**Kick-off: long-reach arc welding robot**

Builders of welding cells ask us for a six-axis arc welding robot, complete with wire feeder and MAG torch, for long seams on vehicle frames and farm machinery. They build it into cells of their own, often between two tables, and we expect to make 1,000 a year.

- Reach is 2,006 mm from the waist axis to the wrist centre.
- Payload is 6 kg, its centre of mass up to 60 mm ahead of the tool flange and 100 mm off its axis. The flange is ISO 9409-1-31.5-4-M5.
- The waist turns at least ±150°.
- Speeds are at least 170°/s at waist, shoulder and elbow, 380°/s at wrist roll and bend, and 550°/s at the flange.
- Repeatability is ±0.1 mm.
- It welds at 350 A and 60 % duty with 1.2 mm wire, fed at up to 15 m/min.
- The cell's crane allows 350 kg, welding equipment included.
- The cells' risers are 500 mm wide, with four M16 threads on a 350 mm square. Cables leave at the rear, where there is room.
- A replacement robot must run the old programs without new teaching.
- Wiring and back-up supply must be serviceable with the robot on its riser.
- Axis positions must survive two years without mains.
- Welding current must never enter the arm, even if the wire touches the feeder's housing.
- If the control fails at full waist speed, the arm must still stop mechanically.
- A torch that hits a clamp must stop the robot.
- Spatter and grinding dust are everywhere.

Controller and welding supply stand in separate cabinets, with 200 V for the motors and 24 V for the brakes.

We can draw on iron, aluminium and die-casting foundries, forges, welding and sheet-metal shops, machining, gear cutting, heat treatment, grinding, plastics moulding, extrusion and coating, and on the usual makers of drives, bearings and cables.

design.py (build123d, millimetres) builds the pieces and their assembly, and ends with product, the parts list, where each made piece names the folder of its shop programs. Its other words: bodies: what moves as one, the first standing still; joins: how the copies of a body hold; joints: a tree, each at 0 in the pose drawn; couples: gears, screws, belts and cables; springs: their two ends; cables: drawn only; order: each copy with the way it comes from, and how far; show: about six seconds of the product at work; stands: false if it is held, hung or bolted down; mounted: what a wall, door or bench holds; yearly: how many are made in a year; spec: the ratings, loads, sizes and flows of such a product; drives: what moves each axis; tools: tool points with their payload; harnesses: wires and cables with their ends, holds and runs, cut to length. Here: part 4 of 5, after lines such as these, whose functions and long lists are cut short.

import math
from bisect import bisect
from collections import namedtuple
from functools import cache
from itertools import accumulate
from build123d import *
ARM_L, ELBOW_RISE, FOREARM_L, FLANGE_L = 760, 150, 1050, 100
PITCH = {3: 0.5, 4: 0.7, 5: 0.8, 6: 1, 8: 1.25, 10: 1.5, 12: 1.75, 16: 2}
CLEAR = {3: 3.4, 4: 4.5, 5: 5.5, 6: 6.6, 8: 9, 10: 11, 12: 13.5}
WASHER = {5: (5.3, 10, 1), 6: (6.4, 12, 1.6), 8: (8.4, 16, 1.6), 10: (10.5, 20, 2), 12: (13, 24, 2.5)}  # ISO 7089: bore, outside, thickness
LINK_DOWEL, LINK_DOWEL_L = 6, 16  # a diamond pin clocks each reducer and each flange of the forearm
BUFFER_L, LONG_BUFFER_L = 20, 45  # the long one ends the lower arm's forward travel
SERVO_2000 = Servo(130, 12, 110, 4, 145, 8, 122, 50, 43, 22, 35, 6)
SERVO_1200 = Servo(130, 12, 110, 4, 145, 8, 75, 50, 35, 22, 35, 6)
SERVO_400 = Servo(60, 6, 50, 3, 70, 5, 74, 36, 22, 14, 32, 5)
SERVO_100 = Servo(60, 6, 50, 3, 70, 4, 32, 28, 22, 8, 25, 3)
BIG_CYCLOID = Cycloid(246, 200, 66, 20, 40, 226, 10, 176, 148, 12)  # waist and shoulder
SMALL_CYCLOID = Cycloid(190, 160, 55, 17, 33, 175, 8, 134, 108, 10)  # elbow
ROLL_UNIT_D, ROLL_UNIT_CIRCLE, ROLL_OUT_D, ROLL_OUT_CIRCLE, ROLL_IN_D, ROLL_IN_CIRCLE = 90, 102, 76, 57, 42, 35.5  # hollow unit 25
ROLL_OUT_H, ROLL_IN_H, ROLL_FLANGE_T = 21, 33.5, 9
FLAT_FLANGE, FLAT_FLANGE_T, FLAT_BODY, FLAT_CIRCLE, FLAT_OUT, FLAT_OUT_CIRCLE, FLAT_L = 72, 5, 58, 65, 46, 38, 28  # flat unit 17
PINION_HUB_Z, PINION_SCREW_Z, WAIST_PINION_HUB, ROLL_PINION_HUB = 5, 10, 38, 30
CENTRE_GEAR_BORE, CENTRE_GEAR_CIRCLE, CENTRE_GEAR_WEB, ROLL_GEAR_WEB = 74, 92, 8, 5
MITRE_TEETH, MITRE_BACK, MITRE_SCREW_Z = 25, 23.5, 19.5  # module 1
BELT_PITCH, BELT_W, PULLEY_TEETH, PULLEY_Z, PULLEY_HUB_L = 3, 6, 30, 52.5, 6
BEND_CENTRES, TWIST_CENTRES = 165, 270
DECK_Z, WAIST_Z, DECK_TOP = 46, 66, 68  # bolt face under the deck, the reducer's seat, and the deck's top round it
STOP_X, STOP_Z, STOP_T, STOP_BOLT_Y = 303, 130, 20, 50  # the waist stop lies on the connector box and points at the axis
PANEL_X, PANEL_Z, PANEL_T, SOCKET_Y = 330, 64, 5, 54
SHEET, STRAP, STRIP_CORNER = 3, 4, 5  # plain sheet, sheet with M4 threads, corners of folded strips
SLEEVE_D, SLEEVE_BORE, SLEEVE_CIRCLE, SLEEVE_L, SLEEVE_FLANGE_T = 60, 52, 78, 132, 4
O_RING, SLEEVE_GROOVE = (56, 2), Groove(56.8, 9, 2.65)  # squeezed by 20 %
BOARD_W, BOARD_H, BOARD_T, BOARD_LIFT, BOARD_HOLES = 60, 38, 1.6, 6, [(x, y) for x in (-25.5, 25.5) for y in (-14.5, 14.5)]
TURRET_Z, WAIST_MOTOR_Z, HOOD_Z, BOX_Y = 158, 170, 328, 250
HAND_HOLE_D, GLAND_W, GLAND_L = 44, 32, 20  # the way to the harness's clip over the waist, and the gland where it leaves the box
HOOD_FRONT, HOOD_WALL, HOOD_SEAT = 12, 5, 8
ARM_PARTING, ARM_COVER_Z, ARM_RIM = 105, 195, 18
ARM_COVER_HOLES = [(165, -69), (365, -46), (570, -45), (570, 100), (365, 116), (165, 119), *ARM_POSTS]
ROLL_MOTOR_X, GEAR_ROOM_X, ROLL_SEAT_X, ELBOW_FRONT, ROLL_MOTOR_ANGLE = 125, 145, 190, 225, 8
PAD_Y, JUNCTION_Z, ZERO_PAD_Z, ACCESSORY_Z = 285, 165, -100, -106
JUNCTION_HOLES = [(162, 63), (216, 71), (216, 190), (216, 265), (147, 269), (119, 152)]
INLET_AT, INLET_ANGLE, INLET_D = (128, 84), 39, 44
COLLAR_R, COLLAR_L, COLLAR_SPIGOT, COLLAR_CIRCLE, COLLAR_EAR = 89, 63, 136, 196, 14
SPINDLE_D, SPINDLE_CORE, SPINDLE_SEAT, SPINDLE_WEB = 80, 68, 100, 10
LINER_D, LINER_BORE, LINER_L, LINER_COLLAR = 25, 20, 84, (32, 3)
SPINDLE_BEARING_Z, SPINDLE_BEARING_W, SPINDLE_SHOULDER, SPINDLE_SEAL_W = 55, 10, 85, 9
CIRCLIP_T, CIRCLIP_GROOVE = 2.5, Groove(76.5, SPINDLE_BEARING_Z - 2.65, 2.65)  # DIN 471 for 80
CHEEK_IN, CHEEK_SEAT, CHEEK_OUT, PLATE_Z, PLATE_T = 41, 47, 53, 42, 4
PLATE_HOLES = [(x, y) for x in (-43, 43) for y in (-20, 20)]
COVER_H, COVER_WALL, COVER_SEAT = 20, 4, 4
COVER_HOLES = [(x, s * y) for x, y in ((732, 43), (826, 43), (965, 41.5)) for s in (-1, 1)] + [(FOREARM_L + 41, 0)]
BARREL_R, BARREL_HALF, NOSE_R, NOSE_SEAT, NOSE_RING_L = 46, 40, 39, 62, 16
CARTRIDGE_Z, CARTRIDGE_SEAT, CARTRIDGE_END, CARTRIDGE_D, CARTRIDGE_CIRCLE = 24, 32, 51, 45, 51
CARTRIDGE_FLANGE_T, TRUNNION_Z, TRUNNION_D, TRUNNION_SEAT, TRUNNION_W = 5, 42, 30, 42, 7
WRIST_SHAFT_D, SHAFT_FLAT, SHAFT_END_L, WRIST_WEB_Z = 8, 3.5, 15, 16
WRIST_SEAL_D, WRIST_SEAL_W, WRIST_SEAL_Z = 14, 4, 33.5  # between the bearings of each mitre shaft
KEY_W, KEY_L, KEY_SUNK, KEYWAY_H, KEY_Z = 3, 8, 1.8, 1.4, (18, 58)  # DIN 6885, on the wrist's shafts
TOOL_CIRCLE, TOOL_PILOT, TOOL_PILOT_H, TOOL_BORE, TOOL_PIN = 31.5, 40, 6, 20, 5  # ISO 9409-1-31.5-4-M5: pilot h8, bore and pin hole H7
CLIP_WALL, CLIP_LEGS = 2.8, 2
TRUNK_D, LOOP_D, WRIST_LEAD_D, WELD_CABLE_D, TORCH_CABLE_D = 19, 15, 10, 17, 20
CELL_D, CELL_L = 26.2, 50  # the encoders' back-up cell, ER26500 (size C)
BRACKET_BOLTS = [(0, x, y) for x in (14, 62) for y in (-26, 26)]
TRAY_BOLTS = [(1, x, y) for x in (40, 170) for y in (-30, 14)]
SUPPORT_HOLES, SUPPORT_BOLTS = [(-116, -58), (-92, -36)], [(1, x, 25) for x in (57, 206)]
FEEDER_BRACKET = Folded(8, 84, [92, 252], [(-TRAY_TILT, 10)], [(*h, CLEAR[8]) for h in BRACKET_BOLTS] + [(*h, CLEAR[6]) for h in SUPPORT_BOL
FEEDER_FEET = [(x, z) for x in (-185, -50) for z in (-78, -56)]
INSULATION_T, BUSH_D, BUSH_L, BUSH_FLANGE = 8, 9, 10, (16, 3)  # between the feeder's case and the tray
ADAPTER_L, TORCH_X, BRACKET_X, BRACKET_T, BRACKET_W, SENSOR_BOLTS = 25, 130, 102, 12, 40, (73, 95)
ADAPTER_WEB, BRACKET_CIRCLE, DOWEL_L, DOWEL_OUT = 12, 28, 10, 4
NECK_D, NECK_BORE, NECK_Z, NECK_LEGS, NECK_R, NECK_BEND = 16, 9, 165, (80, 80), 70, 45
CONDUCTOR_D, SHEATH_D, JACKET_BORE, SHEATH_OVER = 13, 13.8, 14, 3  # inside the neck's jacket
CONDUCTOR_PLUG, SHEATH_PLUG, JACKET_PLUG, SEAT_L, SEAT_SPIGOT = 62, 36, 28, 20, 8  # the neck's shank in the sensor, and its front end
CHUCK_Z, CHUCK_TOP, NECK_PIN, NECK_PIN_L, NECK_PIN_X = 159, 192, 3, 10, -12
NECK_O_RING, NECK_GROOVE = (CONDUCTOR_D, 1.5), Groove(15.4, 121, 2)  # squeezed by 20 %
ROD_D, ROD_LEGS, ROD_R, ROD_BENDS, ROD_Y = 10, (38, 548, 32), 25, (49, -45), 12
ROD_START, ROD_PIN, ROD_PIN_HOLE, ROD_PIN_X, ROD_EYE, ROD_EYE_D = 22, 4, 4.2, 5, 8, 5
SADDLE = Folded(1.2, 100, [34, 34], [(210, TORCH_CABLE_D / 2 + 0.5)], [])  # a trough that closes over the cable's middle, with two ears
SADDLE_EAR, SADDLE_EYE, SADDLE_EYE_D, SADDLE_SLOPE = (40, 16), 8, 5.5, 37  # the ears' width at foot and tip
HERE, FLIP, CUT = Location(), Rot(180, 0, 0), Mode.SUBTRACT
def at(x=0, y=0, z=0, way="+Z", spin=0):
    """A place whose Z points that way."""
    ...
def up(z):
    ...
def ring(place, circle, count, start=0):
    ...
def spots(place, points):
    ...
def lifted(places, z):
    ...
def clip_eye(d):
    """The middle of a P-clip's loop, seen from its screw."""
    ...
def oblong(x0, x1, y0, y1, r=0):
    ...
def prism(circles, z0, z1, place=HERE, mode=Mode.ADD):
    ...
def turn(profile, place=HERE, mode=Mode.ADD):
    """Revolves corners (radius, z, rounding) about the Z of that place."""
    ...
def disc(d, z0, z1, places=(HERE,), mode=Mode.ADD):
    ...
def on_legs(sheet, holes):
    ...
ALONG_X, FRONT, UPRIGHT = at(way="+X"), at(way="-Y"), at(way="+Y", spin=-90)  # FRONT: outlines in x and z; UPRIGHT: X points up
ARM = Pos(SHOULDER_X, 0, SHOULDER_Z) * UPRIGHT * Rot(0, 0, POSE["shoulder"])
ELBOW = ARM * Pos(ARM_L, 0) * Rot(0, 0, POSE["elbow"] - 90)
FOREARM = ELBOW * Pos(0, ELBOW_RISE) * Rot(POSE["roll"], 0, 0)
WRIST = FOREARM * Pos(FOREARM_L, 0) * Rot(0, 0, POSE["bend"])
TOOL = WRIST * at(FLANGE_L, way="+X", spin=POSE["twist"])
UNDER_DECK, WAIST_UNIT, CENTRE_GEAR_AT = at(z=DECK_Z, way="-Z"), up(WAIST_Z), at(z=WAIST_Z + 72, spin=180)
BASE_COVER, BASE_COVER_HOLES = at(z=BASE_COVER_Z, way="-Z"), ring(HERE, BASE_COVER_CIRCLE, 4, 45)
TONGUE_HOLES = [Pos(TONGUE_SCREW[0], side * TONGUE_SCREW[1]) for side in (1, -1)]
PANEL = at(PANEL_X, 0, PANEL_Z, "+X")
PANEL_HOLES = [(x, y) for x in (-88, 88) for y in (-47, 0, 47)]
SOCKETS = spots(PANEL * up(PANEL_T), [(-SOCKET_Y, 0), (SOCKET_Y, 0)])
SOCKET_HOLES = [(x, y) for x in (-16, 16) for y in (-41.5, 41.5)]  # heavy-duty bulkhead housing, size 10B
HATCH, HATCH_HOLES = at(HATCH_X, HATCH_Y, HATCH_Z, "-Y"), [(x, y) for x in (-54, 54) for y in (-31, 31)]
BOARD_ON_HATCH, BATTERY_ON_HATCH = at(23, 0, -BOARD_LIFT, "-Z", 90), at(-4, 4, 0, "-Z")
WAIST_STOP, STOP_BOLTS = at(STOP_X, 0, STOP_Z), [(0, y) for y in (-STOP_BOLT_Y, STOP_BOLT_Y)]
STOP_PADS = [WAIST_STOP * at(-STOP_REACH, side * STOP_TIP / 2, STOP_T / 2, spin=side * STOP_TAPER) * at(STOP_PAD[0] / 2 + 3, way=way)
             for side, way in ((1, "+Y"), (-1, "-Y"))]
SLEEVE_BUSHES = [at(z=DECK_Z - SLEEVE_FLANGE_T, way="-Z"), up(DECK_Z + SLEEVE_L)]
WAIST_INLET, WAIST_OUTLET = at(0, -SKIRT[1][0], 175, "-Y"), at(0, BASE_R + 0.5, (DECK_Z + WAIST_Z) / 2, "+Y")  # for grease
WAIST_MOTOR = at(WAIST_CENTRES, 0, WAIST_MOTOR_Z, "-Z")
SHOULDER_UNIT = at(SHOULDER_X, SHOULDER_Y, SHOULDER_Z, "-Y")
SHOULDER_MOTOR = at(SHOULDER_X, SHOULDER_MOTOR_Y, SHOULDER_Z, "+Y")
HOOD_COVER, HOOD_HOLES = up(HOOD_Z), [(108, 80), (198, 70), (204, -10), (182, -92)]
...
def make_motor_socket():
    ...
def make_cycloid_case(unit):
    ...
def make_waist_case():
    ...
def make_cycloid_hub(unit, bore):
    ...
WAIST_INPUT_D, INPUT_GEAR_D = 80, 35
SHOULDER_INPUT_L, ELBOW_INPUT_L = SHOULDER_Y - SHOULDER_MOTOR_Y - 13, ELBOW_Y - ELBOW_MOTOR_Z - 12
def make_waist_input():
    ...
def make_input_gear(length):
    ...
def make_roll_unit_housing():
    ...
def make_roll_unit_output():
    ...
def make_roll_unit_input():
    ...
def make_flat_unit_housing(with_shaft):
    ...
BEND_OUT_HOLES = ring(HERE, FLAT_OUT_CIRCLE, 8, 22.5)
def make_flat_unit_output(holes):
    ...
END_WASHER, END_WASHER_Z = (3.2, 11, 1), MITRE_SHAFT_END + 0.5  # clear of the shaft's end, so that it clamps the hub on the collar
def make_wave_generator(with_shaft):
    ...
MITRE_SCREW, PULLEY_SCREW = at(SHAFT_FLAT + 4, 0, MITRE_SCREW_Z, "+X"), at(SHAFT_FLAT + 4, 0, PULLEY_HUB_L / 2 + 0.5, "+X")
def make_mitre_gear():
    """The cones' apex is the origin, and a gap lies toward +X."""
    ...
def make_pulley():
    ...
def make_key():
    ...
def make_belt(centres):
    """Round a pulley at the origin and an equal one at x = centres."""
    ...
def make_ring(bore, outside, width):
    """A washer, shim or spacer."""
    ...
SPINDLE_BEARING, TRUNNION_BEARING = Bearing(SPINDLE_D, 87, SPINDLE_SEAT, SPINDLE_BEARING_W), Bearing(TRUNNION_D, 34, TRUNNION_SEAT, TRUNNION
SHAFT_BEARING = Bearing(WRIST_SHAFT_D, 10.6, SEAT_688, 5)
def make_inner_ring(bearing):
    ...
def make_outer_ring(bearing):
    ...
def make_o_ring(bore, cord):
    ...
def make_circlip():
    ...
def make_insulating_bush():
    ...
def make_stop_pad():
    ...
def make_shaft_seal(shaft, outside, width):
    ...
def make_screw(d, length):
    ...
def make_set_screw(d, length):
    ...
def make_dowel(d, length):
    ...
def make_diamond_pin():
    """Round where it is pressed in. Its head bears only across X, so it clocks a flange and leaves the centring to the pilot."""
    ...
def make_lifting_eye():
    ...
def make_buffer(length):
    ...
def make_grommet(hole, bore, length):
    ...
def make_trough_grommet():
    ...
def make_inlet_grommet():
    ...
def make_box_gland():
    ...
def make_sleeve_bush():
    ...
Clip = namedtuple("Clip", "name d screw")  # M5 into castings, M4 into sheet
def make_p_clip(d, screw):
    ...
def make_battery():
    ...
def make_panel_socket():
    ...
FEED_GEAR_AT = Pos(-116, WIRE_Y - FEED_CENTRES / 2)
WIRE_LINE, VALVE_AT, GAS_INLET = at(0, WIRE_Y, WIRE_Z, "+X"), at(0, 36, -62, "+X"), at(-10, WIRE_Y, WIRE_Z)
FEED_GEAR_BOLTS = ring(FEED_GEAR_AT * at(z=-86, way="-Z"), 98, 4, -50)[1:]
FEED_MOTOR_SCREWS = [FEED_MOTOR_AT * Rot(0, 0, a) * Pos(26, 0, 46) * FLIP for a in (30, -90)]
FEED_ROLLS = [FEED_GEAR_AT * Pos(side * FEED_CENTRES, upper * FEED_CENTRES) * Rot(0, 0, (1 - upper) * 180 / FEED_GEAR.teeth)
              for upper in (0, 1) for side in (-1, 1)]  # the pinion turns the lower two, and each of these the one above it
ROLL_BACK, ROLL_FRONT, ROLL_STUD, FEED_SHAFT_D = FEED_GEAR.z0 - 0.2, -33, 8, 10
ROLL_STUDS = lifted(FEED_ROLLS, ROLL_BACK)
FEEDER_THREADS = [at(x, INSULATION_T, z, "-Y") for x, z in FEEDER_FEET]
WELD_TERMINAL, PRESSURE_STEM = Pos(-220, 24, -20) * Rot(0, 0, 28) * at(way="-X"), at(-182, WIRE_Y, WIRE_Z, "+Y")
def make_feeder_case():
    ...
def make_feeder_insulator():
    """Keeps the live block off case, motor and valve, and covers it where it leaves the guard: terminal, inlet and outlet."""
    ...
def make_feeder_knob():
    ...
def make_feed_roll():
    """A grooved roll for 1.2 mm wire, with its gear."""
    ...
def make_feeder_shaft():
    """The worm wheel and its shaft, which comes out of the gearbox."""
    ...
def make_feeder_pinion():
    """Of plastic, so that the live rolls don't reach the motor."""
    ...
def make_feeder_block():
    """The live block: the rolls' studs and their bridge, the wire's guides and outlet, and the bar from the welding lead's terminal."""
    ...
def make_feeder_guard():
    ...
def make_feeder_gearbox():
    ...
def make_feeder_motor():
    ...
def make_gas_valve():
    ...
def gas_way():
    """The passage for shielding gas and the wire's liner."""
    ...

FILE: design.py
def make_cable_boot():
    """The torch cable's plug at the feeder, in its blue sleeve."""
    with BuildPart() as boot:
        turn([(10, 14), (19, 14, 2), (23, 40, 8), (21, 62, 8), (20, 110, 20), (16, 152, 2), (0, 152), (0, 35), (10, 35)])
        gas_way()
    return boot.part


def make_torch_coupling():
    with BuildPart() as coupling:
        turn([(0, 14), (12, 14), (12, 36), (19, 42), (19, 50), (10, 50), (10, 64), (0, 64)])
        gas_way()
    return coupling.part


def make_contact_tip():
    with BuildPart() as tip:
        turn([(0.7, -TIP_THREAD_L), (3, -TIP_THREAD_L), (3, 0), (4, 0), (4, 28), (2.5, 37), (0.7, 37)])
    return tip.part


NECK_SCREW, CHUCK_SLIT = at(17, 9, CHUCK_TOP - 11, "+Y"), 1.5
CORE_TOP, JACKET_FLOOR = NECK_Z - SHEATH_PLUG - 1, NECK_Z - JACKET_PLUG - 2


def make_shock_sensor():
    with BuildPart() as sensor:
        turn([(15, 53), (24, 53, 3), (24, 110), (12, 110), (12, 70), (15, 70)])
        prism(oblong(BRACKET_X - TORCH_X, -16, -14, 14), 65, 104)
        disc(6, -11, 0, [at(BRACKET_X - TORCH_X, 0, z, "-X") for z in SENSOR_BOLTS], CUT)
    return sensor.part


def make_sensor_core():
    """Carries current and gas from the cable to the neck's conductor, which plugs into its contact lamellae."""
    floor = NECK_Z - CONDUCTOR_PLUG - 1
    with BuildPart() as core:
        turn([(10, 50), (13, 50), (13, 68), (10, 68), (10, CORE_TOP), (CONDUCTOR_D / 2 + 0.5, CORE_TOP), (CONDUCTOR_D / 2, CORE_TOP - 1),
              (CONDUCTOR_D / 2, floor), (NECK_BORE / 2, floor), (NECK_BORE / 2, 64), (10, 64)])
        disc(NECK_GROOVE.d, NECK_GROOVE.z, NECK_GROOVE.z + NECK_GROOVE.width, mode=CUT)
    return core.part


def make_sensor_boot():
    """It also lines the body, and keeps the live core off the body and the chuck."""
    with BuildPart() as boot:
        turn([(13, 50), (21, 50), (21, 53), (15, 53), (15, 70), (12, 70), (12, 110), (31, 110, 3), (31, 134, 3), (25, 136), (25, 142), (28, 144),
              (28, CHUCK_Z, 5), (NECK_D / 2 + 0.2, CHUCK_Z), (NECK_D / 2 + 0.2, JACKET_FLOOR), (SHEATH_D / 2 + 0.2, JACKET_FLOOR),
              (SHEATH_D / 2 + 0.2, CORE_TOP), (10, CORE_TOP), (10, 68), (13, 68)])
    return boot.part


def make_sensor_chuck():
    """A slit clamp round the neck's jacket."""
    with BuildPart() as chuck:
        turn([(0, CHUCK_Z), (16, CHUCK_Z), (16, CHUCK_TOP, 1), (0, CHUCK_TOP)])
        prism(oblong(0, 24, -9, 9, 2), CHUCK_TOP - 20, CHUCK_TOP - 2)
        disc(NECK_D + 0.04, CHUCK_Z, CHUCK_TOP, mode=CUT)
        prism(oblong(0, 25, -CHUCK_SLIT / 2, CHUCK_SLIT / 2), CHUCK_Z, CHUCK_TOP, mode=CUT)
        prism(oblong(0, 25, 0, 17), CHUCK_TOP - 24, CHUCK_TOP - 24 + CHUCK_SLIT, mode=CUT)
        disc(5, -18, 0, [NECK_SCREW], CUT)
        disc(CLEAR[5], -9, 0, [NECK_SCREW], CUT)
        disc(10, 0, 8, [NECK_SCREW], CUT)
        disc(NECK_PIN, CHUCK_TOP - 6, CHUCK_TOP, [Pos(NECK_PIN_X, 0)], CUT)
    return chuck.part


# ================================================================ fastenings
def on(frame, places):
    return [frame * p for p in places]


LOOP_CLIP, TRUNK_CLIP, HOOK_CLIP = Clip("Loop clip", LOOP_D, 5), Clip("Trunk clip", TRUNK_D, 4), Clip("Hook clip", WELD_CABLE_D, 4)
LEAD_CLIP = Clip("Lead clip", WRIST_LEAD_D, 5)
CLIPS = {  # kind and place
    "base": (Clip("Base clip", TRUNK_D, 5), BASE_CLIP), "battery": (Clip("Battery clip", CELL_D, 4), HATCH * BATTERY_ON_HATCH),
    "turret": (TRUNK_CLIP, TURRET_CLIP), "box": (Clip("Box clip", LOOP_D, 4), BOX_COVER * BOX_CLIP),
    "arm low": (LOOP_CLIP, ARM * ARM_CLIPS[0]), "arm high": (LOOP_CLIP, ARM * ARM_CLIPS[1]), "junction": (LOOP_CLIP, ELBOW * JUNCTION_CLIP),
    "trough": (LEAD_CLIP, ELBOW * TROUGH_CLIP), "floor": (LEAD_CLIP, ELBOW * FLOOR_CLIP),
    "hook front": (HOOK_CLIP, ELBOW * HOOK * HOOK_CLIPS[0]), "hook rear": (HOOK_CLIP, ELBOW * HOOK * HOOK_CLIPS[1]),
}
FEEDER_BUSHES = [ELBOW * FEEDER * at(x, -SHEET, z, "-Y") for x, z in FEEDER_FEET]
WASHERS = {  # ISO 7089, under earth screws and under heads that bear on cast aluminium or plastic: diameter, seats
    "shoulder hub": (12, hub_bolts(ARM * SHOULDER_DISH, BIG_CYCLOID)), "elbow hub": (10, hub_bolts(ARM * ELBOW_DISH, SMALL_CYCLOID)),
    "collar": (8, ring(ELBOW * COLLAR * up(COLLAR_EAR), COLLAR_CIRCLE, 4, 45)), "support": (8, on(ELBOW, SUPPORT_SCREWS)),
    "fork": (6, on(FOREARM, FORK_BOLTS)), "feeder": (6, lifted(FEEDER_BUSHES, BUSH_FLANGE[1])),
    "base earth": (5, [BASE_EARTH]), "arm earth": (5, [ARM * ARM_EARTH]),
}
ON_WASHERS = {name: lifted(places, WASHER[d][2]) for name, (d, places) in WASHERS.items()}
LINK_DOWELS = {  # the piece that it is pressed into, and the mouth of its hole there
    "waist hub": ("Base-1", hub_dowel(WAIST_UNIT, BIG_CYCLOID)), "waist case": ("Turret-1", case_dowel(WAIST_SEAT, BIG_CYCLOID)),
    "shoulder case": ("Turret-1", case_dowel(SHOULDER_SEAT, BIG_CYCLOID)),
    "shoulder hub": ("Lower arm-1", hub_dowel(ARM * SHOULDER_HUB, BIG_CYCLOID)),
    "elbow case": ("Elbow housing-1", case_dowel(ELBOW * ELBOW_SEAT, SMALL_CYCLOID)),
    "elbow hub": ("Lower arm-1", hub_dowel(ARM * ELBOW_HUB, SMALL_CYCLOID)),
    "tube": ("Roll spindle-1", FOREARM * TUBE_DOWEL), "fork": ("Forearm tube-1", FOREARM * FORK_DOWEL),
}
GREASE_PLUGS = [SHOULDER_INLET, ELBOW * ELBOW_INLET, ARM * SHOULDER_DISH, ARM * ELBOW_DISH, ELBOW * COLLAR * COLLAR_PLUG, *on(ELBOW, ROLL_PLUGS)]
BUFFERS = [ARM * ARM_BUFFER, BOX_BUFFER, ELBOW * ELBOW_BUFFER]
SCREWS = {  # ISO 4762, class 12.9: diameter, length, seats. Thread locker on screws and set screws is not listed
    "waist hub": (12, 40, hub_bolts(UNDER_DECK, BIG_CYCLOID)),
    "waist stop": (12, 40, spots(WAIST_STOP * up(STOP_T), STOP_BOLTS)),
    "waist case": (10, 35, case_bolts(WAIST_UNIT * up(BIG_CYCLOID.flange_from) * FLIP, BIG_CYCLOID)),
    "centre gear": (6, 14, on(CENTRE_GEAR_AT, CENTRE_GEAR_FEATURES[0].places)),
    "sleeve": (5, 12, on(up(DECK_Z), SLEEVE_FEATURES[0].places)),
    "waist motor": (8, 25, motor_bolts(WAIST_MOTOR * FLIP * up(SERVO_1200.flange), SERVO_1200)),
    "clip bracket": (4, 16, CLIP_BRACKET_SCREWS),
    "shoulder case": (10, 35, case_bolts(SHOULDER_UNIT * up(BIG_CYCLOID.flange_from) * FLIP, BIG_CYCLOID)),
    "shoulder motor": (8, 25, motor_bolts(SHOULDER_MOTOR * FLIP * up(SERVO_2000.flange), SERVO_2000)),
    "shoulder input": (6, 80, [SHOULDER_MOTOR * up(SHOULDER_INPUT_L)]),
    "shoulder hub": (12, 40, ON_WASHERS["shoulder hub"]),
    "elbow case": (8, 35, case_bolts(ELBOW * ELBOW_UNIT * up(SMALL_CYCLOID.flange_from) * FLIP, SMALL_CYCLOID)),
    "elbow motor": (8, 25, motor_bolts(ELBOW * ELBOW_MOTOR * FLIP * up(SERVO_1200.flange), SERVO_1200)),
    "elbow input": (6, 45, [ELBOW * ELBOW_MOTOR * up(ELBOW_INPUT_L)]),
    "elbow hub": (10, 35, ON_WASHERS["elbow hub"]),
    "roll gear": (3, 10, on(ELBOW * ROLL_GEAR_AT, ROLL_GEAR_FEATURES[0].places)),
    "roll unit": (4, 16, ring(ELBOW * ROLL_UNIT * up(ROLL_FLANGE_T), ROLL_UNIT_CIRCLE, 12)),
    "roll motor": (5, 16, motor_bolts(ELBOW * ROLL_MOTOR * FLIP * up(SERVO_400.flange), SERVO_400)),
    "collar": (8, 35, ON_WASHERS["collar"]),
    "spindle": (4, 16, ring(FOREARM * SPINDLE * up(SPINDLE_WEB), ROLL_OUT_CIRCLE, 12)),
    "tube": (8, 20, on(FOREARM, TUBE_BOLTS)),
    "fork": (6, 30, ON_WASHERS["fork"]),
    "bend unit": (3, 10, ring(FOREARM * CHEEKS[0] * up(TRUNNION_TOP), FLAT_CIRCLE, 8, 22.5)),
    "bend output": (3, 16, ring(WRIST * at(z=WRIST_WEB_Z, way="-Z"), FLAT_OUT_CIRCLE, 8, 22.5)),
    "cross cartridge": (3, 12, on(WRIST * CARTRIDGES[0], CARTRIDGE_FEATURES[0].places)),
    "twist cartridge": (3, 12, on(WRIST * CARTRIDGES[1], CARTRIDGE_FEATURES[0].places)),
    "trunnion cap": (3, 10, on(FOREARM * CHEEKS[1], TRUNNION_CAP_FEATURES[0].places)),
    "wave generator": (3, 6, [WRIST_SHAFTS[1] * up(END_WASHER_Z + END_WASHER[2])]),
    "nose ring": (3, 30, on(WRIST * TWIST_UNIT * up(FLAT_FLANGE_T), NOSE_RING_FEATURES[0].places)),
    "tool flange": (3, 12, on(TOOL, FLANGE_SCREWS)),
    **{f"{axis} motor": (4, 10, motor_bolts(FOREARM * place * FLIP * up(SERVO_100.flange), SERVO_100))
       for axis, place in zip(("bend", "twist"), WRIST_MOTORS)},
    **{f"{axis} plate": (4, 12, spots(FOREARM * place * up(PLATE_T), PLATE_HOLES)) for axis, place in zip(("bend", "twist"), WRIST_MOTORS)},
    **{f"{axis} cover": (4, 10, spots(FOREARM * side * up(CHEEK_OUT + COVER_SEAT), COVER_HOLES)) for axis, side in zip(("bend", "twist"), SIDES)},
    "base earth": (5, 10, ON_WASHERS["base earth"]), "arm earth": (5, 10, ON_WASHERS["arm earth"]),
    "panel": (5, 12, spots(PANEL * up(PANEL_T), PANEL_HOLES)),
    "panel sockets": (4, 8, [p for socket in SOCKETS for p in spots(socket * up(4), SOCKET_HOLES)]),
    "hatch": (5, 12, spots(HATCH * up(PANEL_T), HATCH_HOLES)),
    "board": (3, 12, spots(HATCH * BOARD_ON_HATCH * up(BOARD_T), BOARD_HOLES)),
    "base cover": (4, 10, on(BASE_COVER * up(SHEET), BASE_COVER_HOLES + TONGUE_HOLES)),
    "hood cover": (5, 16, spots(HOOD_COVER * up(HOOD_SEAT), HOOD_HOLES)),
    "box cover": (5, 12, [p * FLIP for p in spots(BOX_COVER, BOX_HOLES)]),
    "arm cover": (5, 12, spots(ARM * up(ARM_COVER_Z + SHEET), ARM_COVER_HOLES)),
    "junction cover": (5, 16, spots(ELBOW * up(JUNCTION_Z + JUNCTION_COVER_T), JUNCTION_HOLES)),
    "feeder bracket": (8, 20, lifted(on(ELBOW * BRACKET, on_legs(FEEDER_BRACKET, BRACKET_BOLTS[2:])), FEEDER_BRACKET.t)),
    "hanger foot": (8, 45, on(ELBOW * HANGER_FOOT, HANGER_BOLTS)),
    "tray": (6, 10, lifted(on(ELBOW * BRACKET, on_legs(FEEDER_BRACKET, TRAY_BOLTS)), FEEDER_BRACKET.t + SHEET)),
    "support": (8, 30, ON_WASHERS["support"]),
    "support top": (6, 20, lifted(on(ELBOW * BRACKET, on_legs(FEEDER_BRACKET, SUPPORT_BOLTS)), FEEDER_BRACKET.t + SHEET)),
    "hook": (6, 10, [ELBOW * HOOK * p * FLIP for p in on_legs(CABLE_HOOK, HOOK_HOLES)]),
    "feeder": (6, 25, ON_WASHERS["feeder"]),
    "feed motor": (6, 45, lifted(on(ELBOW * FEEDER, FEED_GEAR_BOLTS), 35)),
    "feed motor flange": (4, 20, lifted(on(ELBOW * FEEDER, FEED_MOTOR_SCREWS), 12)),
    "adapter": (5, 20, on(TOOL, ADAPTER_SCREWS)),
    "torch bracket": (5, 25, lifted(on(TOOL, BRACKET_SCREWS), BRACKET_T)),
    "sensor": (6, 20, [TOOL * at(BRACKET_X - BRACKET_T, 0, z, "-X") for z in SENSOR_BOLTS]),
    "chuck": (5, 16, [TOOL * SENSOR * NECK_SCREW]),
    **{f"{name} clip": (kind.screw, 12 if kind.screw == 5 else 6, [place * up(CLIP_LEGS)]) for name, (kind, place) in CLIPS.items()},
}


def screws(d, length):
    return [p * make_screw(d, length) for size, long, places in SCREWS.values() if (size, long) == (d, length) for p in places]


def washers(d):
    return [place * make_ring(*WASHER[d]) for size, places in WASHERS.values() if size == d for place in places]


def clips(name):
    return [place * make_p_clip(kind.d, kind.screw) for kind, place in CLIPS.values() if kind.name == name]


MOTORS_1200, MOTORS_100, MOTOR_400 = [WAIST_MOTOR, ELBOW * ELBOW_MOTOR], on(FOREARM, WRIST_MOTORS), ELBOW * ROLL_MOTOR
MOTOR_SOCKETS = [*on(WAIST_MOTOR, large_sockets(SERVO_1200, 180)), *on(SHOULDER_MOTOR, large_sockets(SERVO_2000, -20)),
                 *on(ELBOW * ELBOW_MOTOR, large_sockets(SERVO_1200, -65))]
ROLL_ROTOR = ELBOW * ROLL_MOTOR * ROLL_MESH
SHAFT_BEARINGS = [shaft * up(z) for shaft in WRIST_SHAFTS for z in (CARTRIDGE_Z, CARTRIDGE_END - 5)]
SADDLE_EYES = [ear * Pos(SADDLE.legs[0] - SADDLE_EYE, 0, SADDLE.t / 2) for ear in SADDLE_EARS]
SADDLE_EYE_LINE = Location(Plane((SADDLE_EYES[0].position + SADDLE_EYES[1].position) / 2, (0, 1, 0),
                                 SADDLE_EYES[1].position - SADDLE_EYES[0].position))
SADDLE_AT = ELBOW * SADDLE_HOOK * SADDLE_EYE_LINE.inverse()
BATTERY = HATCH * BATTERY_ON_HATCH * clip_eye(CELL_D) * FRONT
KEYS = [shaft * seat for shaft in WRIST_SHAFTS for seat in KEYSEATS]

if __name__ == "__main__":
    assembly = Compound(children=[
        HERE * make_base(),  # Base-1
        up(DECK_Z) * make_cable_sleeve(),  # Cable sleeve-1
        up(DECK_Z + SLEEVE_GROOVE.z + SLEEVE_GROOVE.width / 2) * make_o_ring(*O_RING),  # O-ring-1
        *[p * make_sleeve_bush() for p in SLEEVE_BUSHES],  # Sleeve bush
        BASE_COVER * make_base_cover(),  # Base cover-1
        WAIST_STOP * make_waist_stop(),  # Waist stop-1
        *[p * make_stop_pad() for p in STOP_PADS],  # Stop pad
        PANEL * make_connector_plate(),  # Connector plate-1
        SOCKETS[0] * make_panel_socket(),  # Power socket-1
        SOCKETS[1] * make_panel_socket(),  # Signal socket-1
        HATCH * make_service_hatch(),  # Service hatch-1
        HATCH * BOARD_ON_HATCH * make_battery_board(),  # Battery board-1
        *[p * make_ring(3.2, 6, BOARD_LIFT) for p in spots(HATCH * BOARD_ON_HATCH * up(-BOARD_LIFT), BOARD_HOLES)],  # Board spacer
        BATTERY * make_battery(),  # Battery-1
        WAIST_UNIT * make_cycloid_hub(BIG_CYCLOID, WAIST_INPUT_D),  # Waist reducer hub-1
        WAIST_UNIT * make_waist_case(),  # Waist reducer case-1
        CENTRE_GEAR_AT * make_waist_input(),  # Waist reducer input-1
        CENTRE_GEAR_AT * make_centre_gear(),  # Centre gear-1
        WAIST_MOTOR * make_waist_pinion(),  # Waist pinion-1
        HERE * make_turret(),  # Turret-1

        at(z=TURRET_Z + 7, way="-Z") * make_shaft_seal(SLEEVE_D, 80, 7),  # Sleeve seal-1
        CLIP_BRACKET_AT * make_clip_bracket(),  # Clip bracket-1
        HOOD_COVER * make_hood_cover(),  # Hood cover-1
        BOX_COVER * make_box_cover(),  # Box cover-1
        *[p * make_grommet(25, 11, 14) for p in (GROMMET, FOREARM * FORK_GROMMET)],  # Grommet
        HAND_HOLE * make_grommet(HAND_HOLE_D, 0, 10),  # Hand hole plug-1
        BOX_GLAND * make_box_gland(),  # Box gland-1
        ELBOW * INLET_GROMMET * make_inlet_grommet(),  # Inlet grommet-1
        ELBOW * TROUGH_GROMMET * make_trough_grommet(),  # Trough grommet-1
        ELBOW * CABLE_WAY_PLUG * make_grommet(TIE_HOLE_D, 0, 8),  # Blanking plug-1
        *[p * make_lifting_eye() for p in EYES],  # Lifting eye
        *[p * make_buffer(BUFFER_L) for p in BUFFERS],  # Buffer
        TURRET_BUFFER * make_buffer(LONG_BUFFER_L),  # Long buffer-1
        *[p * make_servo_stator(SERVO_1200) for p in MOTORS_1200],  # Motor 1200 stator
        *[p * make_servo_rotor(SERVO_1200) for p in MOTORS_1200],  # Motor 1200 rotor
        *[p * make_servo_brake(SERVO_1200) for p in MOTORS_1200],  # Motor 1200 brake
        *[p * make_servo_encoder(SERVO_1200) for p in MOTORS_1200],  # Motor 1200 encoder
        *[p * LAMP * make_servo_lamp() for p in MOTORS_1200],  # Motor 1200 lamp
        SHOULDER_MOTOR * make_servo_stator(SERVO_2000),  # Motor 2000 stator-1
        SHOULDER_MOTOR * make_servo_rotor(SERVO_2000),  # Motor 2000 rotor-1
        SHOULDER_MOTOR * make_servo_brake(SERVO_2000),  # Motor 2000 brake-1
        SHOULDER_MOTOR * make_servo_encoder(SERVO_2000),  # Motor 2000 encoder-1
        *[p * make_motor_socket() for p in MOTOR_SOCKETS],  # Motor socket
        *[m * up(7) * make_shaft_seal(INPUT_GEAR_D, 52, 7) for m in (SHOULDER_MOTOR, ELBOW * ELBOW_MOTOR)],  # Input seal
        SHOULDER_UNIT * make_cycloid_case(BIG_CYCLOID),  # Shoulder reducer case-1
        ARM * SHOULDER_HUB * make_cycloid_hub(BIG_CYCLOID, INPUT_GEAR_D),  # Shoulder reducer hub-1
        SHOULDER_MOTOR * make_input_gear(SHOULDER_INPUT_L),  # Shoulder reducer input-1
        ARM * make_lower_arm(),  # Lower arm-1
        ARM * up(ARM_COVER_Z) * make_arm_cover(),  # Arm cover-1
        ELBOW * ELBOW_UNIT * make_cycloid_case(SMALL_CYCLOID),  # Elbow reducer case-1
        ARM * ELBOW_HUB * make_cycloid_hub(SMALL_CYCLOID, INPUT_GEAR_D),  # Elbow reducer hub-1
        ELBOW * ELBOW_MOTOR * make_input_gear(ELBOW_INPUT_L),  # Elbow reducer input-1
        ELBOW * make_elbow_housing(),  # Elbow housing-1
        ELBOW * up(JUNCTION_Z) * make_junction_cover(),  # Junction cover-1
        MOTOR_400 * make_servo_stator(SERVO_400),  # Motor 400 stator-1
        ROLL_ROTOR * make_servo_rotor(SERVO_400),  # Motor 400 rotor-1
        MOTOR_400 * make_servo_brake(SERVO_400),  # Motor 400 brake-1
        MOTOR_400 * make_servo_encoder(SERVO_400),  # Motor 400 encoder-1
        ROLL_ROTOR * make_roll_pinion(),  # Roll pinion-1
        ELBOW * ROLL_GEAR_AT * make_roll_gear(),  # Roll gear-1
        ELBOW * ROLL_UNIT * make_roll_unit_housing(),  # Roll reducer case-1
        FOREARM * SPINDLE * make_roll_unit_output(),  # Roll reducer hub-1
        ELBOW * ROLL_GEAR_AT * make_roll_unit_input(),  # Roll reducer input-1
        ELBOW * at(GEAR_ROOM_X - 7, ELBOW_RISE, 0, "+X") * make_shaft_seal(LINER_D, 35, 7),  # Liner seal-1
        ELBOW * COLLAR * make_collar(),  # Collar-1
        FOREARM * SPINDLE * up(SPINDLE_BEARING_Z) * make_outer_ring(SPINDLE_BEARING),  # Spindle bearing outer ring-1
        FOREARM * SPINDLE * up(SPINDLE_BEARING_Z) * make_inner_ring(SPINDLE_BEARING),  # Spindle bearing inner ring-1
        FOREARM * SPINDLE * up(SPINDLE_BEARING_Z - CIRCLIP_T) * make_circlip(),  # Circlip-1
        ELBOW * COLLAR * up(COLLAR_L) * FLIP * make_shaft_seal(SPINDLE_SHOULDER, SPINDLE_SEAT, SPINDLE_SEAL_W),  # Spindle seal-1
        FOREARM * SPINDLE * make_roll_spindle(),  # Roll spindle-1
        FOREARM * SPINDLE * make_roll_liner(),  # Roll liner-1
        FOREARM * make_forearm_tube(),  # Forearm tube-1
        FOREARM * make_fork(),  # Fork-1
        *[FOREARM * side * up(CHEEK_OUT) * make_side_cover() for side in SIDES],  # Side cover
        *[p * make_motor_plate() for p in MOTORS_100],  # Motor plate
        *[p * make_servo_stator(SERVO_100) for p in MOTORS_100],  # Motor 100 stator
        *[p * make_servo_rotor(SERVO_100) for p in MOTORS_100],  # Motor 100 rotor
        *[p * make_servo_brake(SERVO_100) for p in MOTORS_100],  # Motor 100 brake
        *[p * make_servo_encoder(SERVO_100) for p in MOTORS_100],  # Motor 100 encoder
        *[p * make_pulley() for p in PULLEYS],  # Pulley
        PULLEYS[0] * up(PULLEY_HUB_L + 1.5) * make_belt(BEND_CENTRES),  # Bend belt-1
        PULLEYS[2] * up(PULLEY_HUB_L + 1.5) * make_belt(TWIST_CENTRES),  # Twist belt-1
        FOREARM * CHEEKS[0] * BEND_UNIT * make_flat_unit_housing(True),  # Bend reducer case-1
        WRIST * BEND_UNIT * make_flat_unit_output(BEND_OUT_HOLES),  # Bend reducer hub-1
        FOREARM * CHEEKS[0] * BEND_UNIT * make_wave_generator(True),  # Bend reducer input-1
        FOREARM * CHEEKS[1] * make_trunnion_cap(),  # Trunnion cap-1
        WRIST_SHAFTS[0] * up(TRUNNION_Z) * make_outer_ring(TRUNNION_BEARING),  # Trunnion bearing outer ring-1
        WRIST_SHAFTS[0] * up(TRUNNION_Z) * make_inner_ring(TRUNNION_BEARING),  # Trunnion bearing inner ring-1
        WRIST * make_wrist_body(),  # Wrist body-1
        *[WRIST * p * make_bearing_cartridge() for p in CARTRIDGES],  # Bearing cartridge
        *[p * make_outer_ring(SHAFT_BEARING) for p in SHAFT_BEARINGS],  # Shaft bearing outer ring
        *[p * make_inner_ring(SHAFT_BEARING) for p in SHAFT_BEARINGS],  # Shaft bearing inner ring
        *[p * up(WRIST_SEAL_Z) * FLIP * make_shaft_seal(WRIST_SHAFT_D, WRIST_SEAL_D, WRIST_SEAL_W) for p in WRIST_SHAFTS],  # Wrist seal
        *[p * make_mitre_shaft() for p in WRIST_SHAFTS],  # Mitre shaft
        *[p * make_key() for p in KEYS],  # Key
        *[p * up(MITRE_BACK) * make_ring(WRIST_SHAFT_D, 10, CARTRIDGE_Z - MITRE_BACK) for p in WRIST_SHAFTS],  # Shim
        *[p * make_mitre_gear() for p in WRIST_SHAFTS],  # Mitre gear
        WRIST * TWIST_UNIT * make_flat_unit_housing(False),  # Twist reducer case-1
        TOOL * up(NOSE_SEAT - FLANGE_L) * make_flat_unit_output(TWIST_OUT_HOLES),  # Twist reducer hub-1
        WRIST_SHAFTS[1] * up(NOSE_SEAT) * make_wave_generator(False),  # Twist reducer input-1
        WRIST_SHAFTS[1] * up(END_WASHER_Z) * make_ring(*END_WASHER),  # End washer-1
        WRIST * TWIST_UNIT * up(FLAT_FLANGE_T) * make_nose_ring(),  # Nose ring-1
        TOOL * make_tool_flange(),  # Tool flange-1
        *[TOOL * p * up(DOWEL_OUT - DOWEL_L) * make_dowel(TOOL_PIN, DOWEL_L) for p in (TOOL_DOWEL, *BRACKET_DOWELS)],  # Dowel
        *[p * up(-LINK_DOWEL_L / 2) * make_diamond_pin() for _, p in LINK_DOWELS.values()],  # Diamond pin
        TOOL * make_torch_adapter(),  # Torch adapter-1
        TOOL * make_torch_bracket(),  # Torch bracket-1
        TOOL * SENSOR * make_shock_sensor(),  # Shock sensor-1
        TOOL * SENSOR * make_sensor_core(),  # Sensor core-1
        TOOL * SENSOR * up(NECK_GROOVE.z + NECK_GROOVE.width / 2) * make_o_ring(*NECK_O_RING),  # Neck O-ring-1
        TOOL * SENSOR * make_sensor_boot(),  # Sensor boot-1
        TOOL * SENSOR * make_sensor_chuck(),  # Sensor chuck-1
        TOOL * SENSOR * make_torch_coupling(),  # Torch coupling-1
        TOOL * NECK * make_torch_neck(),  # Torch neck-1
        TOOL * NECK * make_neck_sheath(),  # Neck sheath-1
        TOOL * NECK * make_neck_jacket(),  # Neck jacket-1
        TOOL * SENSOR * up(CHUCK_TOP) * make_neck_collar(),  # Neck collar-1
        TOOL * SENSOR * at(NECK_PIN_X, 0, CHUCK_TOP - NECK_PIN_L / 2) * make_dowel(NECK_PIN, NECK_PIN_L),  # Neck dowel-1
        TOOL * NOZZLE * make_diffuser_seat(),  # Diffuser seat-1
        TOOL * NOZZLE * make_nozzle_holder(),  # Nozzle holder-1
        TOOL * NOZZLE * make_gas_diffuser(),  # Gas diffuser-1
        TOOL * NOZZLE * up(DIFFUSER_L) * make_contact_tip(),  # Contact tip-1
        TOOL * NOZZLE * up(-SHEATH_OVER) * make_ring(JACKET_BORE + 0.2, 18, SHEATH_OVER + INSULATOR_LIP),  # Nozzle insulator-1
        TOOL * NOZZLE * make_gas_nozzle(),  # Gas nozzle-1
        ELBOW * BRACKET * make_feeder_bracket(),  # Feeder bracket-1
        ELBOW * SUPPORT * make_feeder_support(),  # Feeder support-1
        ELBOW * TRAY * make_feeder_tray(),  # Feeder tray-1
        ELBOW * HOOK * make_cable_hook(),  # Cable hook-1
        ELBOW * INSULATION * make_feeder_insulation(),  # Feeder insulation-1
        *[p * make_insulating_bush() for p in FEEDER_BUSHES],  # Insulating bush
        ELBOW * FEEDER * make_feeder_case(),  # Feeder case-1
        ELBOW * FEEDER * make_feeder_block(),  # Feeder block-1
        *[ELBOW * FEEDER * p * make_feed_roll() for p in FEED_ROLLS[:2]],  # Drive roll
        *[ELBOW * FEEDER * p * make_feed_roll() for p in FEED_ROLLS[2:]],  # Pressure roll
        ELBOW * FEEDER * FEED_GEAR_AT * make_feeder_shaft(),  # Feeder shaft-1
        ELBOW * FEEDER * FEED_GEAR_AT * make_feeder_pinion(),  # Feeder pinion-1
        ELBOW * FEEDER * make_feeder_insulator(),  # Feeder insulator-1
        ELBOW * FEEDER * make_feeder_knob(),  # Feeder knob-1
        ELBOW * FEEDER * make_feeder_guard(),  # Feeder guard-1
        ELBOW * FEEDER * make_feeder_gearbox(),  # Feeder gearbox-1
        ELBOW * FEEDER * make_feeder_motor(),  # Feeder motor-1
        ELBOW * FEEDER * make_gas_valve(),  # Feeder gas valve-1
        ELBOW * FEEDER * WIRE_LINE * make_cable_boot(),  # Torch cable boot-1
        ELBOW * HANGER_FOOT * make_hanger_foot(),  # Hanger foot-1
        ELBOW * ROD * make_hanger_rod(),  # Hanger rod-1
        ELBOW * SPRING_AT * make_hanger_spring(),  # Hanger spring-1
        SADDLE_AT * make_hanger_saddle(),  # Hanger saddle-1
        ELBOW * HANGER_FOOT * at(ROD_PIN_X, 0, ROD_Y - 10) * make_dowel(ROD_PIN, 20),  # Rod pin-1
        *[p * make_set_screw(10, 10) for p in GREASE_PLUGS],  # Grease plug
        *[p * make_set_screw(16, 16) for p in (WAIST_INLET, WAIST_OUTLET)],  # Waist grease plug
        *[WRIST * p * make_set_screw(6, 6) for p in WRIST_PLUGS],  # Wrist grease plug
        *[p * make_set_screw(5, 8) for p in (WAIST_MOTOR * pinion_screw(WAIST_PINION_HUB), ROLL_ROTOR * pinion_screw(ROLL_PINION_HUB),
                                             *on(ELBOW * HANGER_FOOT, ROD_SCREWS))],  # Set screw M5
        *[p * make_set_screw(3, 4) for p in [q * PULLEY_SCREW for q in PULLEYS] + [q * MITRE_SCREW for q in WRIST_SHAFTS]],  # Set screw M3
        *clips("Base clip"),  # Base clip
        *clips("Trunk clip"),  # Trunk clip
        *clips("Box clip"),  # Box clip
        *clips("Loop clip"),  # Loop clip
        *clips("Lead clip"),  # Lead clip
        *clips("Battery clip"),  # Battery clip
        *clips("Hook clip"),  # Hook clip
        *washers(5),  # Washer M5
        *washers(6),  # Washer M6
        *washers(8),  # Washer M8
        *washers(10),  # Washer M10
        *washers(12),  # Washer M12
        *screws(3, 6),  # Screw M3x6
        *screws(3, 10),  # Screw M3x10
        *screws(3, 12),  # Screw M3x12
        *screws(3, 16),  # Screw M3x16
        *screws(3, 30),  # Screw M3x30
        *screws(4, 6),  # Screw M4x6
        *screws(4, 8),  # Screw M4x8
        *screws(4, 10),  # Screw M4x10
        *screws(4, 12),  # Screw M4x12
        *screws(4, 16),  # Screw M4x16
        *screws(4, 20),  # Screw M4x20
        *screws(5, 10),  # Screw M5x10
        *screws(5, 12),  # Screw M5x12
        *screws(5, 16),  # Screw M5x16
        *screws(5, 20),  # Screw M5x20
        *screws(5, 25),  # Screw M5x25
        *screws(6, 10),  # Screw M6x10
        *screws(6, 14),  # Screw M6x14
        *screws(6, 20),  # Screw M6x20
        *screws(6, 25),  # Screw M6x25
        *screws(6, 30),  # Screw M6x30
        *screws(6, 45),  # Screw M6x45
        *screws(6, 80),  # Screw M6x80
        *screws(8, 20),  # Screw M8x20
        *screws(8, 25),  # Screw M8x25
        *screws(8, 30),  # Screw M8x30
        *screws(8, 35),  # Screw M8x35
        *screws(8, 45),  # Screw M8x45
        *screws(10, 35),  # Screw M10x35
        *screws(12, 40),  # Screw M12x40
    ])


# ================================================================ pieces
CREAM, BLACK = "#e4e1c8 paint", "#141416 paint"


def xyz(place, *local):
    return [round(v, 3) for v in (place * Pos(*local) if local else place).position]


def toward(place, x=0, y=0, z=1):
    return [round(v, 5) for v in ((place * Pos(x, y, z)).position - place.position).normalized()]


def made(name, material, finish, **more):
    return {name: {"folder": name.lower().replace(" ", "_"), "material": material, "finish": finish, **more}}


def bought(name, material, finish, grams, **more):
    return {"bought": name, "material": material, "finish": finish, "grams": grams, **more}


def threads(places, d, depth, male=False, pitch=None):
    return [{"male": male, "d": d, "pitch": pitch or PITCH[d], "from": xyz(p), "to": xyz(p, 0, 0, -depth)} for p in places]


def turned_thread(thread, male, place=HERE):
    return threads([place * up(thread.z1)], thread.d, thread.z1 - thread.z0, male, thread.pitch)


def motor_pieces(watts, servo, torque, grams):
    large = servo.side > 100
    name = (f"AC servo motor {watts} W 200 V, {torque} N m, to {5000 if large else 6000} rpm, {servo.side} mm flange, "
            f"with oil seal, 24 V brake of {round(1.5 * torque, 1)} N m and absolute encoder")
    return {f"Motor {watts} stator": bought(name, "electrical steel", BLACK, round(0.55 * grams)),
            f"Motor {watts} rotor": bought(name, "steel", "bright steel", round(0.22 * grams), threads=threads([up(servo.shaft_l)] * large, 6, 14)),
            f"Motor {watts} brake": bought(name, "steel", BLACK, round(0.19 * grams), threads=threads(large_sockets(servo), 10, 7, pitch=1) * large),
            f"Motor {watts} encoder": bought(name, "aluminium", BLACK, round(0.04 * grams)),
            **({f"Motor {watts} lamp": bought(name, "PC", "#19e6a8 plastic", 0.5)} if servo == SERVO_1200 else {})}


def reducer_pieces(axis, name, grams, hub_threads, input_threads=()):
    return {f"{axis} reducer case": bought(name, "alloy steel", "blackened steel", grams[0]),
            f"{axis} reducer hub": bought(name, "alloy steel", "bright steel", grams[1], threads=hub_threads),
            f"{axis} reducer input": bought(name, "alloy steel", "bright steel", grams[2], threads=list(input_threads))}


FEEDER_UNIT = "four-roll wire drive, insulated 350 A block, with gas valve 24 V"
FEED_MOTOR = "wire feed motor 42 V 80 W with worm gear and encoder, 2.5 N m, 190 rpm"
SENSOR_UNIT = "torch shock sensor with insulated 350 A core and normally closed switch 24 V"
PIECES = {
    **made("Base", "cast iron", CREAM), **made("Turret", "cast iron", CREAM), **made("Roll spindle", "ductile iron", CREAM),
    **{k: v for name in ("Lower arm", "Elbow housing", "Junction cover", "Collar", "Forearm tube", "Fork", "Side cover", "Wrist body",
                       "Hood cover", "Feeder support")
       for k, v in made(name, "aluminium A356", CREAM).items()},
    **{k: v for name in ("Connector plate", "Service hatch", "Box cover", "Arm cover", "Feeder bracket", "Feeder tray")
       for k, v in made(name, "mild steel S235", CREAM).items()},
    **made("Cable hook", "structural steel S355", CREAM),
    **{k: v for name in ("Centre gear", "Waist pinion", "Roll gear", "Roll pinion")
       for k, v in made(name, "case-hardening steel 16MnCr5", "steel").items()},
    **made("Clip bracket", "mild steel S235", "zinc steel"), **made("Motor plate", "mild steel S235", "zinc steel"),
    **made("Cable sleeve", "alloy steel 42CrMo4", "blackened steel"), **made("Roll liner", "alloy steel 42CrMo4", "blackened steel"),
    **made("Bearing cartridge", "steel C45", "blackened steel"), **made("Mitre shaft", "alloy steel 42CrMo4", "steel"),
    **made("Trunnion cap", "aluminium 6061-T6", "aluminium"), **made("Nose ring", "aluminium 6061-T6", CREAM),
    **made("Tool flange", "steel C45", "blackened steel"), **made("Torch adapter", "phenolic laminate", "#55504e plastic"),
    **made("Torch bracket", "aluminium 5052-H32", BLACK), **made("Hanger foot", "aluminium 6061-T6", CREAM),
    **made("Hanger rod", "alloy steel 42CrMo4", BLACK), **made("Hanger spring", "spring steel", "blackened steel"),
    **made("Hanger saddle", "stainless steel 304", "stainless steel"),
    **made("Torch neck", "copper", "copper", set=True),
    **made("Diffuser seat", "brass C360", "brass", threads=threads([HERE], DIFFUSER_THREAD.d, SEAT_THREAD_L, pitch=DIFFUSER_THREAD.pitch)),
    **made("Gas diffuser", "brass C360", "brass", threads=turned_thread(DIFFUSER_THREAD, True, FLIP)),
    **made("Nozzle holder", "brass C360", "brass", threads=turned_thread(HOLDER_THREAD, True)),
    **made("Gas nozzle", "copper", "nickel", threads=turned_thread(NOZZLE_THREAD, False)),
    **made("Battery board", "FR4", "green plastic"),
    **made("Neck jacket", "stainless steel 304", "stainless steel", set=True), **made("Neck collar", "brass C360", "nickel"),
    **made("Feeder insulation", "phenolic laminate", "#55504e plastic"), **made("Waist stop", "structural steel S355", BLACK),
    **made("Base cover", "mild steel S235", CREAM),
    **motor_pieces(2000, SERVO_2000, 9.5, 12000), **motor_pieces(1200, SERVO_1200, 5.7, 7700),
    **motor_pieces(400, SERVO_400, 1.27, 1800), **motor_pieces(100, SERVO_100, 0.32, 1000),
    **reducer_pieces("Waist", "cycloidal reducer, hollow, size 100, 36.75 to 1, 980 N m", (5600, 11300, 1000),
                     threads(hub_bolts(FLIP, BIG_CYCLOID), 12, 24),
                     threads(ring(HERE, CENTRE_GEAR_CIRCLE, 6), 6, 7.9)),
    **reducer_pieces("Shoulder", "cycloidal reducer, size 110, 141 to 1, 1078 N m", (5200, 11800, 400),
                     threads(hub_bolts(FLIP, BIG_CYCLOID), 12, 24)),
    **reducer_pieces("Elbow", "cycloidal reducer, size 40, 121 to 1, 412 N m", (3000, 6000, 300), threads(hub_bolts(FLIP, SMALL_CYCLOID), 10, 24)),
    **reducer_pieces("Roll", "strain wave reducer, hollow shaft, size 25, crossed roller output, 50 to 1, 39 N m", (1430, 420, 200),
                     threads(ring(HERE, ROLL_OUT_CIRCLE, 12), 4, 8),
                     threads(ring(HERE, ROLL_IN_CIRCLE, 6), 3, 6)),
    **reducer_pieces("Bend", "strain wave reducer, flat unit 17 with input shaft, 80 to 1, 22 N m", (270, 170, 110),
                     threads(lifted(BEND_OUT_HOLES, FLAT_L), 3, 9)),
    **reducer_pieces("Twist", "strain wave reducer, flat unit 17, 50 to 1, 16 N m", (270, 170, 110), threads(lifted(TWIST_OUT_HOLES, FLAT_L), 3, 9)),
    **{f"{name} bearing {part} ring": bought(f"thin section bearing {size}, radial, sealed", "bearing steel", "ground steel", grams)
       for name, size, grams in (("Spindle", "80 x 100 x 10", 75), ("Trunnion", "30 x 42 x 7", 13)) for part in ("outer", "inner")},
    **{f"Shaft bearing {part} ring": bought("ball bearing 688-2RS C3, 8 x 16 x 5, sealed", "bearing steel", "ground steel", grams)
       for part, grams in (("outer", 2.6), ("inner", 1.2))},
    **{f"{name} seal": bought(f"rotary shaft seal {size}, type A, nbr", "rubber", "black rubber", grams)
       for name, size, grams in (("Sleeve", "60 x 80 x 7", 35), ("Input", "35 x 52 x 7", 18), ("Liner", "25 x 35 x 7", 8),
                                 ("Spindle", "85 x 100 x 9", 45), ("Wrist", "8 x 14 x 4", 1))},
    "Circlip": bought("circlip DIN 471 80 x 2.5", "spring steel", "blackened steel", 27, flexible=True),
    "Pulley": bought("timing pulley HTD 3M, 30 teeth, 6 mm belt, bore 8 with keyway 3", "aluminium", "aluminium", 15,
                     threads=threads([PULLEY_SCREW * up(0.5)], 3, 4)),
    **{f"{name} belt": bought(f"timing belt round-tooth 3 mm, 6 wide, endless, {2 * c + PULLEY_TEETH * BELT_PITCH} long", "rubber",
                              "black rubber", 8, flexible=True)
       for name, c in (("Bend", BEND_CENTRES), ("Twist", TWIST_CENTRES))},
    "Mitre gear": bought("mitre bevel gear, module 1, 25 teeth, hardened, bore 8 with keyway 3", "steel", "steel", 25,
                         threads=threads([MITRE_SCREW * up(1.5)], 3, 5)),
    "Shim": bought("shim ring 8 x 10 x 0.5", "steel", "steel", 0.1),
    "Key": bought(f"parallel key DIN6885 A {KEY_W} x {KEY_W} x {KEY_L}, steel C45", "steel", "steel", 0.5),
    "End washer": bought("shaft end washer 3.2 x 11 x 1, hardened", "steel", "blackened steel", 0.7),
    "Motor socket": bought("angled motor socket M17, turnable, 630 V 14 A", "zinc", BLACK, 45, threads=threads([HERE], 10, 6, True, 1)),
    "Power socket": bought("heavy-duty bulkhead socket 10B, modular insert, 42 crimp contacts, 250 V, to 16 A", "aluminium", "grey paint", 210),
    "Signal socket": bought("heavy-duty bulkhead socket 10B, 42 crimp contacts, 250 V 10 A", "aluminium", "grey paint", 190),
    "Battery": bought("lithium thionyl chloride primary cell ER26500, 3.6 V 8.5 Ah, with lead", "steel", "#5a3c8c plastic", 55),
    "Board spacer": bought("spacer sleeve 3.2 x 6 x 6, nylon", "PA6", "white plastic", 0.2),
    "Grommet": bought("plug-in rubber grommet for a 25 mm hole, bore 11", "rubber", "black rubber", 8),
    "Trough grommet": bought("slit plug-in rubber grommet for a 36 mm hole, two bores, 11 and 9.5", "rubber", "black rubber", 15),
    "Blanking plug": bought(f"rubber blanking plug for a {TIE_HOLE_D} mm hole", "rubber", "black rubber", 0.7),
    "Inlet grommet": bought(f"slit rubber grommet with lip for a {INLET_D} mm hole, bore {LOOP_D}", "rubber", "black rubber", 36),
    "Box gland": bought(f"slit rubber gland block for a {GLAND_W} mm slot, bore {LOOP_D}", "rubber", "black rubber", 17),
    "Hand hole plug": bought(f"rubber blanking plug for a {HAND_HOLE_D} mm hole", "rubber", "black rubber", 27),
    "Sleeve bush": bought(f"nylon edge bush with rounded mouth for a {SLEEVE_BORE} mm bore", "PA6", "white plastic", 13),
    "Lifting eye": bought("eye bolt DIN580 M12, 340 kg, steel C15E, zinc-plated", "steel", "zinc steel", 180,
                          threads=threads([HERE], 12, 20.5, True)),
    **{name: bought(f"urethane stop buffer 30 x {length}, stud M8", "TPU", "#d9cf7a plastic", grams, threads=threads([HERE], 8, 10, True))
       for name, length, grams in (("Buffer", BUFFER_L, 30), ("Long buffer", LONG_BUFFER_L, 50))},
    "Stop pad": bought("urethane pad 20 x 20 x 6, 90 Shore A", "TPU", "#d9cf7a plastic", 3),
    "Insulating bush": bought("insulating flanged bush for M6, 9 x 10, flange 16 x 3, glass-filled", "PPS-GF40", "black plastic", 1.4),
    "Feeder case": bought(FEEDER_UNIT, "aluminium", "#a3231c paint", 1100,
                          threads=threads(FEEDER_THREADS, 6, 12) + threads(FEED_GEAR_BOLTS, 6, 14) + threads([VALVE_AT * up(-34)], 10, 10, pitch=1)),
    "Feeder insulator": bought(FEEDER_UNIT, "PA6-GF30", "black plastic", 230, threads=threads(ROLL_STUDS, ROLL_STUD, 12)),
    "Feeder knob": bought(FEEDER_UNIT, "PA6-GF30", "black plastic", 20, threads=threads([PRESSURE_STEM * up(52) * FLIP], 10, 8, pitch=1)),

    "Drive roll": bought(FEEDER_UNIT, "steel", "steel", 105), "Pressure roll": bought(FEEDER_UNIT, "steel", "steel", 105),
    "Feeder block": bought(FEEDER_UNIT, "brass", "brass", 560,
                           threads=threads([WIRE_LINE * up(34)], 20, 20, True, 1.5) + threads(ROLL_STUDS, ROLL_STUD, 10, True)
                           + threads([PRESSURE_STEM * up(60)], 10, 10, True, 1)),
    "Feeder guard": bought(FEEDER_UNIT, "PC", "#3a3532 plastic", 120),
    "Feeder gearbox": bought(FEED_MOTOR, "aluminium", "#9a9c9e paint", 600), "Feeder shaft": bought(FEED_MOTOR, "steel", "bright steel", 330),
    "Feeder pinion": bought(FEED_MOTOR, "PA6-GF30", "black plastic", 12),
    "Feeder motor": bought(FEED_MOTOR, "steel", BLACK, 1300, threads=threads(FEED_MOTOR_SCREWS, 4, 11)),
    "Feeder gas valve": bought(FEEDER_UNIT, "brass", "zinc steel", 180, threads=threads([VALVE_AT * up(-34)], 10, 8, True, 1)),
    "Torch cable boot": bought("torch cable plug M20 x 1.5 in its sleeve, 350 A", "brass", "#1c55b0 plastic", 260,
                               threads=threads([up(14) * FLIP], 20, 21, pitch=1.5)),
    "Torch coupling": bought("torch cable coupling M20 x 1.5, 350 A", "brass", "black plastic", 150, threads=threads([up(64)], 20, 14, True, 1.5)),
    "Shock sensor": bought(SENSOR_UNIT, "aluminium", "#8e9092 paint", 220,
                           threads=threads([at(BRACKET_X - TORCH_X, 0, z, "-X") for z in SENSOR_BOLTS], 6, 11)),
    "Sensor core": bought(SENSOR_UNIT, "copper", "copper", 160, threads=threads([up(50) * FLIP], 20, 14, pitch=1.5)),
    "Sensor boot": bought(SENSOR_UNIT, "PA6-GF30", "black plastic", 160),
    "Sensor chuck": bought(SENSOR_UNIT, "brass", "chrome", 180, threads=threads([NECK_SCREW * up(-9 - CHUCK_SLIT / 2)], 5, 9 - CHUCK_SLIT / 2)),
    "Neck sheath": bought("silicone-coated glass fibre sleeving 13 x 0.4, 2.5 kV, 250 C, cut to length", "silicone", "white plastic", 8,
                          flexible=True),
    "Nozzle insulator": bought("alumina ceramic insulating ring 14.2 x 18 x 6", "ceramic", "white plastic", 2),
    "Contact tip": bought("contact tip M6 x 45 for 1.2 mm wire", "copper", "copper", 15, threads=threads([HERE], 6, TIP_THREAD_L, True)),
    **{name: bought(f"cushioned loop clamp for {d} mm, steel band 12 x 1, hole {screw + 0.3}", "zinc steel", "zinc steel", round(4 + d / 2))
       for (name, d, screw), _ in CLIPS.values()},
    **{f"Washer M{d}": {"bought": f"ISO7089 M{d}"} for d, _ in WASHERS.values()},
    "O-ring": {"bought": f"ORING {O_RING[0]}x{O_RING[1]}"}, "Neck O-ring": {"bought": f"ORING {NECK_O_RING[0]}x{NECK_O_RING[1]}"},
    "Neck dowel": {"bought": f"ISO2338 {NECK_PIN}x{NECK_PIN_L}"},
    "Rod pin": {"bought": f"ISO2338 {ROD_PIN}x20"}, "Dowel": {"bought": f"ISO2338 {TOOL_PIN}x{DOWEL_L}"},
    "Diamond pin": bought(f"diamond locating pin with collar {LINK_DOWEL} x {LINK_DOWEL_L}, m6 and g6, hardened", "steel", "ground steel", 3),
    # Each gear room has an inlet and an outlet; their plugs are set with thread sealant, and both come out when the grease is changed
    **{name: {"bought": f"ISO4026 M{d}x{d}", "finish": "blackened steel"}
       for name, d in (("Grease plug", 10), ("Waist grease plug", 16), ("Wrist grease plug", 6))},
    "Set screw M5": {"bought": "ISO4026 M5x8"}, "Set screw M3": {"bought": "ISO4026 M3x4"},
    **{f"Screw M{d}x{length}": {"bought": f"ISO4762 M{d}x{length}", "finish": "blackened steel"} for d, length, _ in SCREWS.values()},
}


# ================================================================ bodies, joints and drives
def one(*pieces, copy=1):
    return [f"{piece}-{copy}" for piece in pieces]


def many(piece, *copies):
    return [f"{piece}-{k}" for k in copies]


def screw_names(*sets):
    names, count = [], {}
    for name, (d, length, places) in SCREWS.items():
        before = count.get((d, length), 0)
        count[d, length] = before + len(places)
        if name in sets:
            names += many(f"Screw M{d}x{length}", *range(before + 1, count[d, length] + 1))
    return names


def clip_name(name):
    kind = CLIPS[name][0]
    return f"{kind.name}-{[n for n in CLIPS if CLIPS[n][0] == kind].index(name) + 1}"


def washer_names(*sets):
    names, count = [], {}
    for name, (d, places) in WASHERS.items():
        before = count.get(d, 0)
        count[d] = before + len(places)
        if name in sets:
            names += many(f"Washer M{d}", *range(before + 1, count[d] + 1))
    return names


def dowel_names(*names):
    return [f"Diamond pin-{list(LINK_DOWELS).index(name) + 1}" for name in names]


def clipped(*names):
    return [clip_name(n) for n in names] + screw_names(*(f"{n} clip" for n in names))


def motor(watts, copy=1, parts=("stator", "brake", "encoder", "lamp")):
    return [f"Motor {watts} {part}-{copy}" for part in parts if f"Motor {watts} {part}" in PIECES]


def whole_motor(watts, copy=1):
    return motor(watts, copy) + motor(watts, copy, ["rotor"])


def reducer(axis):
    return [f"{axis} reducer {part}-1" for part in ("case", "hub", "input")]


FEEDER_PARTS = one("Feeder case", "Feeder insulator", "Feeder block", "Feeder knob", "Feeder guard", "Feeder gas valve")
